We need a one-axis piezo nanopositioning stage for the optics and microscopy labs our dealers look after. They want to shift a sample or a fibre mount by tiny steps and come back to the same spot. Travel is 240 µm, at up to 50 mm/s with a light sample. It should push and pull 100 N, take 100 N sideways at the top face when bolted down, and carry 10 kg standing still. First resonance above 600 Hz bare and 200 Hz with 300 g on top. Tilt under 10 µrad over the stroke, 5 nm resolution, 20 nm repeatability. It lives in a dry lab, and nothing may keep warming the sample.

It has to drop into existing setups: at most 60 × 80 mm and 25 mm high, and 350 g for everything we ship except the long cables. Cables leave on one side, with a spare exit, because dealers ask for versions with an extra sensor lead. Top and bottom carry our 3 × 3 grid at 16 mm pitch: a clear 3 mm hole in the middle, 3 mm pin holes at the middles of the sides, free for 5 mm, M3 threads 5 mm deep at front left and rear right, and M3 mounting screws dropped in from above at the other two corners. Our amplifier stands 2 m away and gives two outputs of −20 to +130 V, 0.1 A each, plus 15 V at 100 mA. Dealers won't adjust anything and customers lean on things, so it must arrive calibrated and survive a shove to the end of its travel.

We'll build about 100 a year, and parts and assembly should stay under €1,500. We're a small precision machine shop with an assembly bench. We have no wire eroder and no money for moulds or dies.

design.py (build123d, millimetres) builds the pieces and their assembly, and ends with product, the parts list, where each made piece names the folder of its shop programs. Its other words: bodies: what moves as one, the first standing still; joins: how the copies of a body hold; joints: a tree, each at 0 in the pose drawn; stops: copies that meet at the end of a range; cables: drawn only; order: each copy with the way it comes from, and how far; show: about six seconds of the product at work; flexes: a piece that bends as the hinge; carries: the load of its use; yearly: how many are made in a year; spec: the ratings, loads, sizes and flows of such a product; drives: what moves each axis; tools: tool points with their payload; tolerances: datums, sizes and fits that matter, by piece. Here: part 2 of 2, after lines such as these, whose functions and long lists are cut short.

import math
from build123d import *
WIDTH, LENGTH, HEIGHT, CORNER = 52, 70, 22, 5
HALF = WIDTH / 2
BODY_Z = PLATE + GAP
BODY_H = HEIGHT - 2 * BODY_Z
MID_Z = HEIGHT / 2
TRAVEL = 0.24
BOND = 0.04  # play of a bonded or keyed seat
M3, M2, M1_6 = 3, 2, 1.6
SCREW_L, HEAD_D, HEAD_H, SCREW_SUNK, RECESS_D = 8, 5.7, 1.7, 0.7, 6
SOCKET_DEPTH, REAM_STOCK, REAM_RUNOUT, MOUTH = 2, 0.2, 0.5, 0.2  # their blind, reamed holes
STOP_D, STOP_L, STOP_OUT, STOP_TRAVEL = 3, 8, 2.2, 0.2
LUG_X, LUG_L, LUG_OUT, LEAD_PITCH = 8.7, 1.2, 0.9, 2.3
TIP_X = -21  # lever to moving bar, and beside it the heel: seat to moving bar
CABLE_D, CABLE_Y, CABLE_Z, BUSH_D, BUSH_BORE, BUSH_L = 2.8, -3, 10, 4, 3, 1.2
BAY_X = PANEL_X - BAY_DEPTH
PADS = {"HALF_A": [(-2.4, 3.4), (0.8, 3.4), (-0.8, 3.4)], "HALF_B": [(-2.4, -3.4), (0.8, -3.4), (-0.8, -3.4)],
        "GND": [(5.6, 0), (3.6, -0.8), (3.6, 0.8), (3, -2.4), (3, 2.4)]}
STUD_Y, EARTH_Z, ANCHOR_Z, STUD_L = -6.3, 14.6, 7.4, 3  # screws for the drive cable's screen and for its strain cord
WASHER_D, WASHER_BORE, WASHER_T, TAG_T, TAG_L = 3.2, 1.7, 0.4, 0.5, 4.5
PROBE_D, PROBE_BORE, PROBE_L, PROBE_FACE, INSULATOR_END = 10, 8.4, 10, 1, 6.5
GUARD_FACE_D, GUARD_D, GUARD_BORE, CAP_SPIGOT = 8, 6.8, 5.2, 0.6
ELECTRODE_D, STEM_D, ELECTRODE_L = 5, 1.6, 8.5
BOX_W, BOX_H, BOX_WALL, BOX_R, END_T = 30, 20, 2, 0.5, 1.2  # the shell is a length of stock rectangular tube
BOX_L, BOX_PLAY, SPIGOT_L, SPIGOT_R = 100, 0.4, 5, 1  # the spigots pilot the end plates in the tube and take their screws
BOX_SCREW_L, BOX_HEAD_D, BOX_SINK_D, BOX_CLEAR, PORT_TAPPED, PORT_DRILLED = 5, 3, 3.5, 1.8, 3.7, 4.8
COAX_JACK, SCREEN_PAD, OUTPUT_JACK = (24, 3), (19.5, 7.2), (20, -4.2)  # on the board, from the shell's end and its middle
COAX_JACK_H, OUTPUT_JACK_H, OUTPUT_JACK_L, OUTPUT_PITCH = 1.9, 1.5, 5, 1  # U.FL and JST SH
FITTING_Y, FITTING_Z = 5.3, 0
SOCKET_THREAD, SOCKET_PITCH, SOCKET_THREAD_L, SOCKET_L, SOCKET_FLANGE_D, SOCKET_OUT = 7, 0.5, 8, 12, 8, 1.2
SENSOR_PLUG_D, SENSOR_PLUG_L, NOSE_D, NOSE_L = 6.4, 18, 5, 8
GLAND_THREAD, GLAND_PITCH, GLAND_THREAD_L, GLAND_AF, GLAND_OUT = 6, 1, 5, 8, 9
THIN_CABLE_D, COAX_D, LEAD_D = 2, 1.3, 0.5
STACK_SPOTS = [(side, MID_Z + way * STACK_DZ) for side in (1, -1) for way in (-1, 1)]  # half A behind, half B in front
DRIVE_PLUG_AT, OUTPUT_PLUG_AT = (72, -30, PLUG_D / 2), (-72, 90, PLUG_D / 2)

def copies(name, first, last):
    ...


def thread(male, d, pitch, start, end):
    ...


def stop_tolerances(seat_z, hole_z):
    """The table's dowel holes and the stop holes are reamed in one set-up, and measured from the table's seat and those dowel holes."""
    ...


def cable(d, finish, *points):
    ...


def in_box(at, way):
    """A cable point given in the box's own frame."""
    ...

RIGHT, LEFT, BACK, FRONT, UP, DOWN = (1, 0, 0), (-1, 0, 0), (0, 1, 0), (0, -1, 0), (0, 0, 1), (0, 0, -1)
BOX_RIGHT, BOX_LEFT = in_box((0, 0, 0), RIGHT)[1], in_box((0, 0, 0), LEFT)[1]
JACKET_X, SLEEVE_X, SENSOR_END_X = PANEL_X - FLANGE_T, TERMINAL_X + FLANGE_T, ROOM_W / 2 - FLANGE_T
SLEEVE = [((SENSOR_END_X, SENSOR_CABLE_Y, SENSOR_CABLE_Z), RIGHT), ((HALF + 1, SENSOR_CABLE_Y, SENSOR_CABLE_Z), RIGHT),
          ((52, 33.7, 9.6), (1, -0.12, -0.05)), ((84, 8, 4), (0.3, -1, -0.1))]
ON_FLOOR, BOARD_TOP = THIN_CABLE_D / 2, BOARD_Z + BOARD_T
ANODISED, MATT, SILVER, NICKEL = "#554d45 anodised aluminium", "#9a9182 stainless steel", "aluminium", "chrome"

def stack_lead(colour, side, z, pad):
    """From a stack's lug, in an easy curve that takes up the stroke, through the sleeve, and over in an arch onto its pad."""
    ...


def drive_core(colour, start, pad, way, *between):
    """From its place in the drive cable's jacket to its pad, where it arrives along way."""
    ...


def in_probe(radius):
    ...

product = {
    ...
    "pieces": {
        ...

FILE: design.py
        "Plate screw": {"bought": "countersunk socket screw DIN 7991 M3 x 8, A2", "finish": "stainless steel", "material": "stainless steel 304", "grams": 0.5,
                        "threads": thread(True, M3, 0.5, -HEAD_H, -SCREW_L)},
        "Box screw": {"bought": "countersunk socket screw M1.6 x 5, A2", "finish": "stainless steel", "material": "stainless steel 304", "grams": 0.1,
                      "threads": thread(True, M1_6, 0.35, -1, -BOX_SCREW_L)},
        "Target screw": {"bought": "ISO4762 M2x6", "finish": "stainless steel"},
        "Clamp screw": {"bought": "ISO4762 M2x12", "finish": "stainless steel"},
        "Bay screw": {"bought": "ISO4762 M1.6x3", "finish": "stainless steel"},
        "Grip screw": {"bought": "ISO4026 M2x5", "finish": "stainless steel"},
        "Dowel": {"bought": "ISO2338 2x6", "finish": "stainless steel"},
        "Stop pin": {"bought": "ISO2338 3x8", "finish": "stainless steel"},
        "Lock washer": {"bought": "ribbed lock washer M1.6, A2", "finish": "stainless steel", "material": "stainless steel 304", "grams": 0.02},
        "Earth lug": {"bought": "solder lug M1.6, tinned", "finish": "tin", "material": "brass C260", "grams": 0.05},
        "Guard can": {"bought": "surface-mount shield can BMI-S-101, 13.7 x 12.7 x 2.5", "finish": "tin", "material": "steel DC01", "grams": 0.4},
        "Sensor socket": {"bought": "triaxial push-pull panel socket, size 00, M7 x 0.5", "finish": NICKEL, "material": "brass C360", "grams": 2.6,
                          "threads": thread(True, SOCKET_THREAD, SOCKET_PITCH, 0, -SOCKET_THREAD_L)},
        "Sensor plug": {"bought": "triaxial push-pull plug, size 00", "finish": NICKEL, "material": "brass C360", "grams": 3.4},
        "Cable gland": {"bought": "cable gland M6 x 1, 8 AF, for 2 to 3 mm", "finish": NICKEL, "material": "brass C360", "grams": 3.5,
                        "threads": thread(True, GLAND_THREAD, GLAND_PITCH, 0, -GLAND_THREAD_L)},
        "Drive plug": {"bought": "push-pull plug size 0, 3 pins, 250 V 5 A", "finish": NICKEL, "material": "brass C360", "grams": 10},
        "Output plug": {"bought": "push-pull plug size 0, 4 pins", "finish": NICKEL, "material": "brass C360", "grams": 10},
    },
    "bodies": {
        "base": ["Bottom plate-1", "Flexure body-1"],
        "table": ["Top plate-1", *copies("Plate screw", 1, 4), *copies("Dowel", 1, 2), "Sensor target-1", *copies("Target screw", 1, 2),
                  *copies("Stack head", 1, 4), "Foil-2", "Foil-4", *copies("Shim", 1, 2)],
    },
    # The stack packs are held by their preload as well as their glue. Screws without a lock washer take thread locker
    "joins": [
        *[[f"Shim-{n}", other, "glue"] for n in (1, 2) for other in ("Flexure body-1", f"Foil-{2 * n}")],
        *[[f"Wedge-{n}", other, "glue"] for n in (1, 3) for other in (f"Foil-{n}", f"Wedge-{n + 1}")],
        *[[f"Piezo stack-{n}", f"Foil-{end}", "glue"] for n, end in ((1, 1), (2, 1), (3, 3), (4, 3))],
        *[[f"Stack head-{n}", f"Foil-{end}", "glue"] for n, end in ((1, 2), (2, 2), (3, 4), (4, 4))],
        *[[name, "Flexure body-1", "glue"] for name in ("Wedge-2", "Wedge-4", "Terminal board-1", "Lead sleeve-1", "Cable panel-1", "Type plate-1")],
        *[[name, "Flexure body-1", "press"] for name in (*copies("Dowel", 1, 4), *copies("Stop pin", 1, 2))],
        *[[name, "Probe holder-1", "press"] for name in copies("Dowel", 5, 6)],
        ["Drive bush-1", "Cable panel-1", "glue"], ["Blanking cap-1", "Cable panel-1", "glue"], ["Sensor bush-1", "Sensor housing-1", "glue"],
        ["Electrode-1", "Inner insulator-1", "glue"], ["Inner insulator-1", "Guard ring-1", "glue"],
        ["Guard ring-1", "Outer insulator-1", "glue"], ["Outer insulator-1", "Probe shell-1", "glue"],
        ["Guard cap-1", "Guard ring-1", "solder"], ["Guard can-1", "Preamplifier board-1", "solder"],
        ["Probe shell-1", "Probe holder-1", "clamp"],
        ["Sensor plug-1", "Sensor socket-1", "press"],
    ],
    # A flexure parallelogram, with no sliding faces. The voltage range gives 0.12 each way; an overload meets the stop pins 0.08 further on
    "joints": [{"name": "travel", "type": "slide", "on": "base", "moves": "table", "at": [TIP_X, 0, MID_Z], "axis": BACK,
                "range": [-STOP_TRAVEL, STOP_TRAVEL], "flexes": "Flexure body-1"}],
    "stops": [{"joint": "travel", "at": way * STOP_TRAVEL, "between": ["Top plate-1", f"Stop pin-{n}"]} for n, way in ((1, -1), (2, 1))],
    # All four stacks drive. 100 N is the limit for push and pull; the table stalls at 135 N in mid travel, and the speed is what 0.1 A gives
    "drives": [{"joint": "travel", "by": ["Piezo stack-1", "Stack head-1"], "rated": 100, "peak": 100, "speed": 50, "brake": False}],
    "tools": [{"on": "Top plate-1", "at": [0, 0, HEIGHT], "payload_kg": 10}],
    "carries": [{"on": ["Top plate-1"], "newtons": 100}],
    # Rails, all from the separate amplifier, which also limits the current and discharges both halves on a stop:
    #   half A and half B, -20 to 130 V in opposition, 0.1 A each, and their common: drive plug, drive cable, terminal board, two leads a stack
    #   15 V, 100 mA at most, and ground: output plug, output cable, a JST SH plug on the preamplifier board, which makes its own 12 V and 5 V reference
    # Earth: the drive plug's shell, the cable's screen, the earth lug, the body, by conductive glue the panel, and by bare lands and seats both plates and the housing
    # Sensor: electrode, guard and shell, triaxial cable, plug and socket, a coaxial lead with a U.FL plug, preamplifier; its signal and return leave by the output cable
    "cables": [
        # Drive cable, bonded into its bush; it and the output cable are 2 m long
        cable(CABLE_D, "black rubber", ((JACKET_X, CABLE_Y, CABLE_Z), RIGHT), ((HALF + 1, CABLE_Y, CABLE_Z), RIGHT),
              ((48, -4.5, 9.3), (1, -0.12, -0.06)), (DRIVE_PLUG_AT, FRONT)),
        drive_core("red", (0, 0.6), PADS["HALF_A"][0], (-1, 0.2, 1.5)),
        drive_core("red", (0, -0.6), PADS["HALF_B"][0], (-1, 0.2, -0.8)),
        drive_core("black", (0.6, 0), PADS["GND"][0], LEFT, ((JACKET_X - 1.7, CABLE_Y + 2.3, CABLE_Z), BACK), ((JACKET_X - 1.7, 3.4, MID_Z - 0.2), (0, 1, 0.1))),
        # Its screen goes to the earth lug. Its aramid cord takes the pull, looped round the other screw between two washers; the loop is left out
        cable(LEAD_D, "green plastic", ((JACKET_X, CABLE_Y - 0.8, CABLE_Z + 0.3), LEFT), ((BAY_X + TAG_T, STUD_Y, EARTH_Z - TAG_L), LEFT)),
        cable(0.3, "beige plastic", ((JACKET_X, CABLE_Y - 0.8, CABLE_Z - 0.4), LEFT), ((BAY_X + WASHER_T, STUD_Y + 1.1, ANCHOR_Z + 1.4), (-1, -0.3, -0.3))),
        # Stack leads; all solder joints in the bay are coated with silicone
        *[stack_lead(colour, side, z + way * LEAD_PITCH / 2, pad)
          for (side, z), live, common in zip(STACK_SPOTS, PADS["HALF_A"][1:] + PADS["HALF_B"][1:], PADS["GND"][1:])
          for colour, way, pad in (("red", side, live), ("black", -side, common))],
        # Sensor cable: triaxial, 0.6 m, with a protective sleeve from the bush on
        cable(CABLE_D, "black rubber", *SLEEVE),
        cable(THIN_CABLE_D, "black rubber", SLEEVE[-1], ((88, -50, ON_FLOOR), FRONT), ((55, -78, ON_FLOOR), LEFT), ((-45, -78, ON_FLOOR), LEFT),
              ((-88, -20, ON_FLOOR), BACK), ((-88, 110, ON_FLOOR), BACK), ((-58.5, 155, 2), (1, 0.45, 0.1)), ((-34, 163, 5), (1, 0.18, 0.13)),
              ((-14, 164.7, 7.4), (1, 0.05, 0.1)), in_box((-END_T - SOCKET_OUT - SENSOR_PLUG_L, FITTING_Y, FITTING_Z), RIGHT)),
        # It runs whole into the probe: the screen ends in the shell, the inner braid in the guard ring, and the core is bare only inside the shut guard
        cable(THIN_CABLE_D, "black rubber", in_probe(PROBE_BORE / 2), in_probe(PROBE_D / 2 + 1), SLEEVE[0]),
        cable(COAX_D, "blue plastic", in_probe(GUARD_BORE / 2), in_probe(PROBE_BORE / 2)),
        cable(LEAD_D, "white plastic", in_probe((STEM_D - BOND) / 2), in_probe(GUARD_BORE / 2)),
        # In the box the guard goes on as the braid of a coaxial lead, and the screen by a lead of its own
        cable(COAX_D, "blue plastic", in_box((SOCKET_L - END_T, FITTING_Y, FITTING_Z), RIGHT), in_box((*COAX_JACK, BOARD_TOP + COAX_JACK_H), RIGHT)),
        cable(LEAD_D, "black plastic", in_box((SOCKET_THREAD_L - END_T, FITTING_Y + 2.8, FITTING_Z), RIGHT), in_box((*SCREEN_PAD, BOARD_TOP), DOWN)),
        # Output cable, gripped by the gland, and its cores to the plug on the board
        cable(THIN_CABLE_D, "black rubber", in_box((GLAND_THREAD_L - END_T, -FITTING_Y, FITTING_Z), LEFT), in_box((-END_T - GLAND_OUT, -FITTING_Y, FITTING_Z), LEFT),
              ((-8, 148, 7), (-1, -0.35, -0.1)), ((-33, 134, 4.5), (-1, -0.5, -0.1)), ((-56, 123, 2), (-1, -0.6, -0.05)), (OUTPUT_PLUG_AT, FRONT)),
        *[cable(LEAD_D, f"{colour} plastic", in_box((GLAND_THREAD_L - END_T, -FITTING_Y + (k - 1.5) * LEAD_D, FITTING_Z), RIGHT),
                in_box((OUTPUT_JACK[0] - OUTPUT_JACK_L / 2, OUTPUT_JACK[1] + (k - 1.5) * OUTPUT_PITCH, BOARD_TOP + OUTPUT_JACK_H), RIGHT))
          for k, colour in enumerate(("grey", "yellow", "black", "red"))],
    ],
    "order": [
        {"put": ["Flexure body-1"]},
        {"put": [*copies("Dowel", 1, 2), *copies("Stop pin", 1, 2)], "from": UP, "travel": 10},
        *[step for half, n, shim in (("half A", 1, "Shim-1"), ("half B", 3, "Shim-2")) for step in (
            {"group": half, "steps": [
                {"put": [f"Wedge-{n}"]},
                {"put": [f"Foil-{n}"], "from": LEFT, "travel": 10},
                {"put": [f"Piezo stack-{n}", f"Stack head-{n}"], "from": LEFT, "travel": 10},
                {"put": [f"Piezo stack-{n + 1}", f"Stack head-{n + 1}"], "from": LEFT, "travel": 25},
                {"put": [f"Foil-{n + 1}"], "from": LEFT, "travel": 10},
                {"put": [shim], "from": LEFT, "travel": 10}]},
            {"put": [f"@{half}"], "from": UP, "travel": 20})],
        # Both outer wedges are pressed in together, 0.6 past first touch; a little more of either centres the moving bar within 0.01 before the glue sets
        {"put": ["Wedge-2", "Wedge-4"], "from": UP, "travel": 20},
        {"put": copies("Dowel", 3, 4), "from": DOWN, "travel": 10},
        {"put": ["Terminal board-1"], "from": RIGHT, "travel": 15},
        {"put": ["Lead sleeve-1"], "from": RIGHT, "travel": 15},
        {"put": ["Earth lug-1", "Lock washer-2"], "from": RIGHT, "travel": 15},
        {"put": ["Lock washer-1", "Lock washer-3"], "from": RIGHT, "travel": 15},
        {"put": copies("Bay screw", 1, 2), "from": RIGHT, "travel": 15},
        # Panel and housing are threaded onto their cables before these are soldered, and slide home along them
        {"group": "panel", "steps": [{"put": ["Cable panel-1"]}, {"put": ["Drive bush-1", "Blanking cap-1"], "from": LEFT, "travel": 10}]},
        {"put": ["@panel"], "from": RIGHT, "travel": 15},
        {"put": ["Bottom plate-1"], "from": DOWN, "travel": 15},
        {"put": copies("Plate screw", 5, 8), "from": DOWN, "travel": 15},
        {"group": "table", "steps": [
            {"put": ["Top plate-1"]},
            {"put": ["Sensor target-1"], "from": DOWN, "travel": 10},
            {"put": copies("Target screw", 1, 2), "from": DOWN, "travel": 20}]},
        {"put": ["@table"], "from": UP, "travel": 25},
        {"put": copies("Plate screw", 1, 4), "from": UP, "travel": 15},
        {"group": "holder", "steps": [{"put": ["Probe holder-1"]}, {"put": copies("Dowel", 5, 6), "from": DOWN, "travel": 10}]},
        {"put": ["@holder"], "from": UP, "travel": 25},
        {"put": copies("Plate screw", 9, 10), "from": DOWN, "travel": 15},
        # The probe is bonded face down on a flat, wired, capped, and clamped against a feeler gauge on the target
        {"group": "probe", "steps": [
            {"put": ["Electrode-1"]},
            *[{"put": [name], "from": BACK, "travel": 15} for name in ("Inner insulator-1", "Guard ring-1", "Outer insulator-1", "Probe shell-1", "Guard cap-1")]]},
        {"put": ["@probe"], "from": BACK, "travel": 20},
        {"put": ["Clamp screw-1"], "from": LEFT, "travel": 35},
        {"group": "housing", "steps": [{"put": ["Sensor housing-1"]}, {"put": ["Sensor bush-1"], "path": [[-12, 0, 0], [0, 0, -15]]}]},
        {"put": ["@housing"], "from": BACK, "travel": 25},
        {"put": [*copies("Plate screw", 11, 14), "Grip screw-1"], "from": DOWN, "travel": 15},
        {"put": ["Type plate-1"], "from": FRONT, "travel": 10},
        {"group": "board", "steps": [{"put": ["Preamplifier board-1"]}, {"put": ["Guard can-1"], "from": UP, "travel": 10}]},
        {"group": "box end", "steps": [
            {"put": ["Connector plate-1"]},
            {"put": ["Cable gland-1"], "from": BOX_LEFT, "travel": 10},
            {"put": ["Sensor socket-1"], "from": BOX_LEFT, "travel": 15},
            # The leads are plugged in before the board enters the plate's slot
            {"put": ["@board"], "from": BOX_RIGHT, "travel": 10}]},
        # The board's far end is still in reach when the blind plate's slot takes it
        {"group": "box", "steps": [
            {"put": ["Box shell-1"]},
            {"put": ["@box end"], "from": BOX_LEFT, "travel": BOX_L + 5},
            {"put": copies("Box screw", 1, 2), "from": UP, "travel": 10},
            {"put": ["Blind plate-1"], "from": BOX_RIGHT, "travel": 10},
            {"put": copies("Box screw", 3, 4), "from": UP, "travel": 10}]},
        {"put": ["@box"], "from": UP, "travel": 30},
        {"put": ["Sensor plug-1"], "from": BOX_LEFT, "travel": 15},
        {"put": ["Drive plug-1", "Output plug-1"], "from": UP, "travel": 30},
    ],
    "show": [*[{"move": {"travel": way * TRAVEL / 2}, "seconds": 0.9} for way in (1, -1, 1, -1)],
             *[{"move": {"travel": at}, "seconds": 0.5} for at in (-0.05, 0, 0.05, 0.1, 0)]],
    "tolerances": {"Flexure body": stop_tolerances(BODY_H, BODY_H - SOCKET_DEPTH / 2), "Top plate": stop_tolerances(-BODY_Z, SOCKET_DEPTH / 2 - BODY_Z)},
    "spec": {"size": [None, None, HEIGHT], "grams": 330, "mates": [["Top plate-1", "M3"], ["Bottom plate-1", "M3"]],
             "loads": [{"on": "Top plate-1", "newtons": 100, "way": way, "at": [0, 0, HEIGHT]} for way in (BACK, FRONT, RIGHT)]},
}
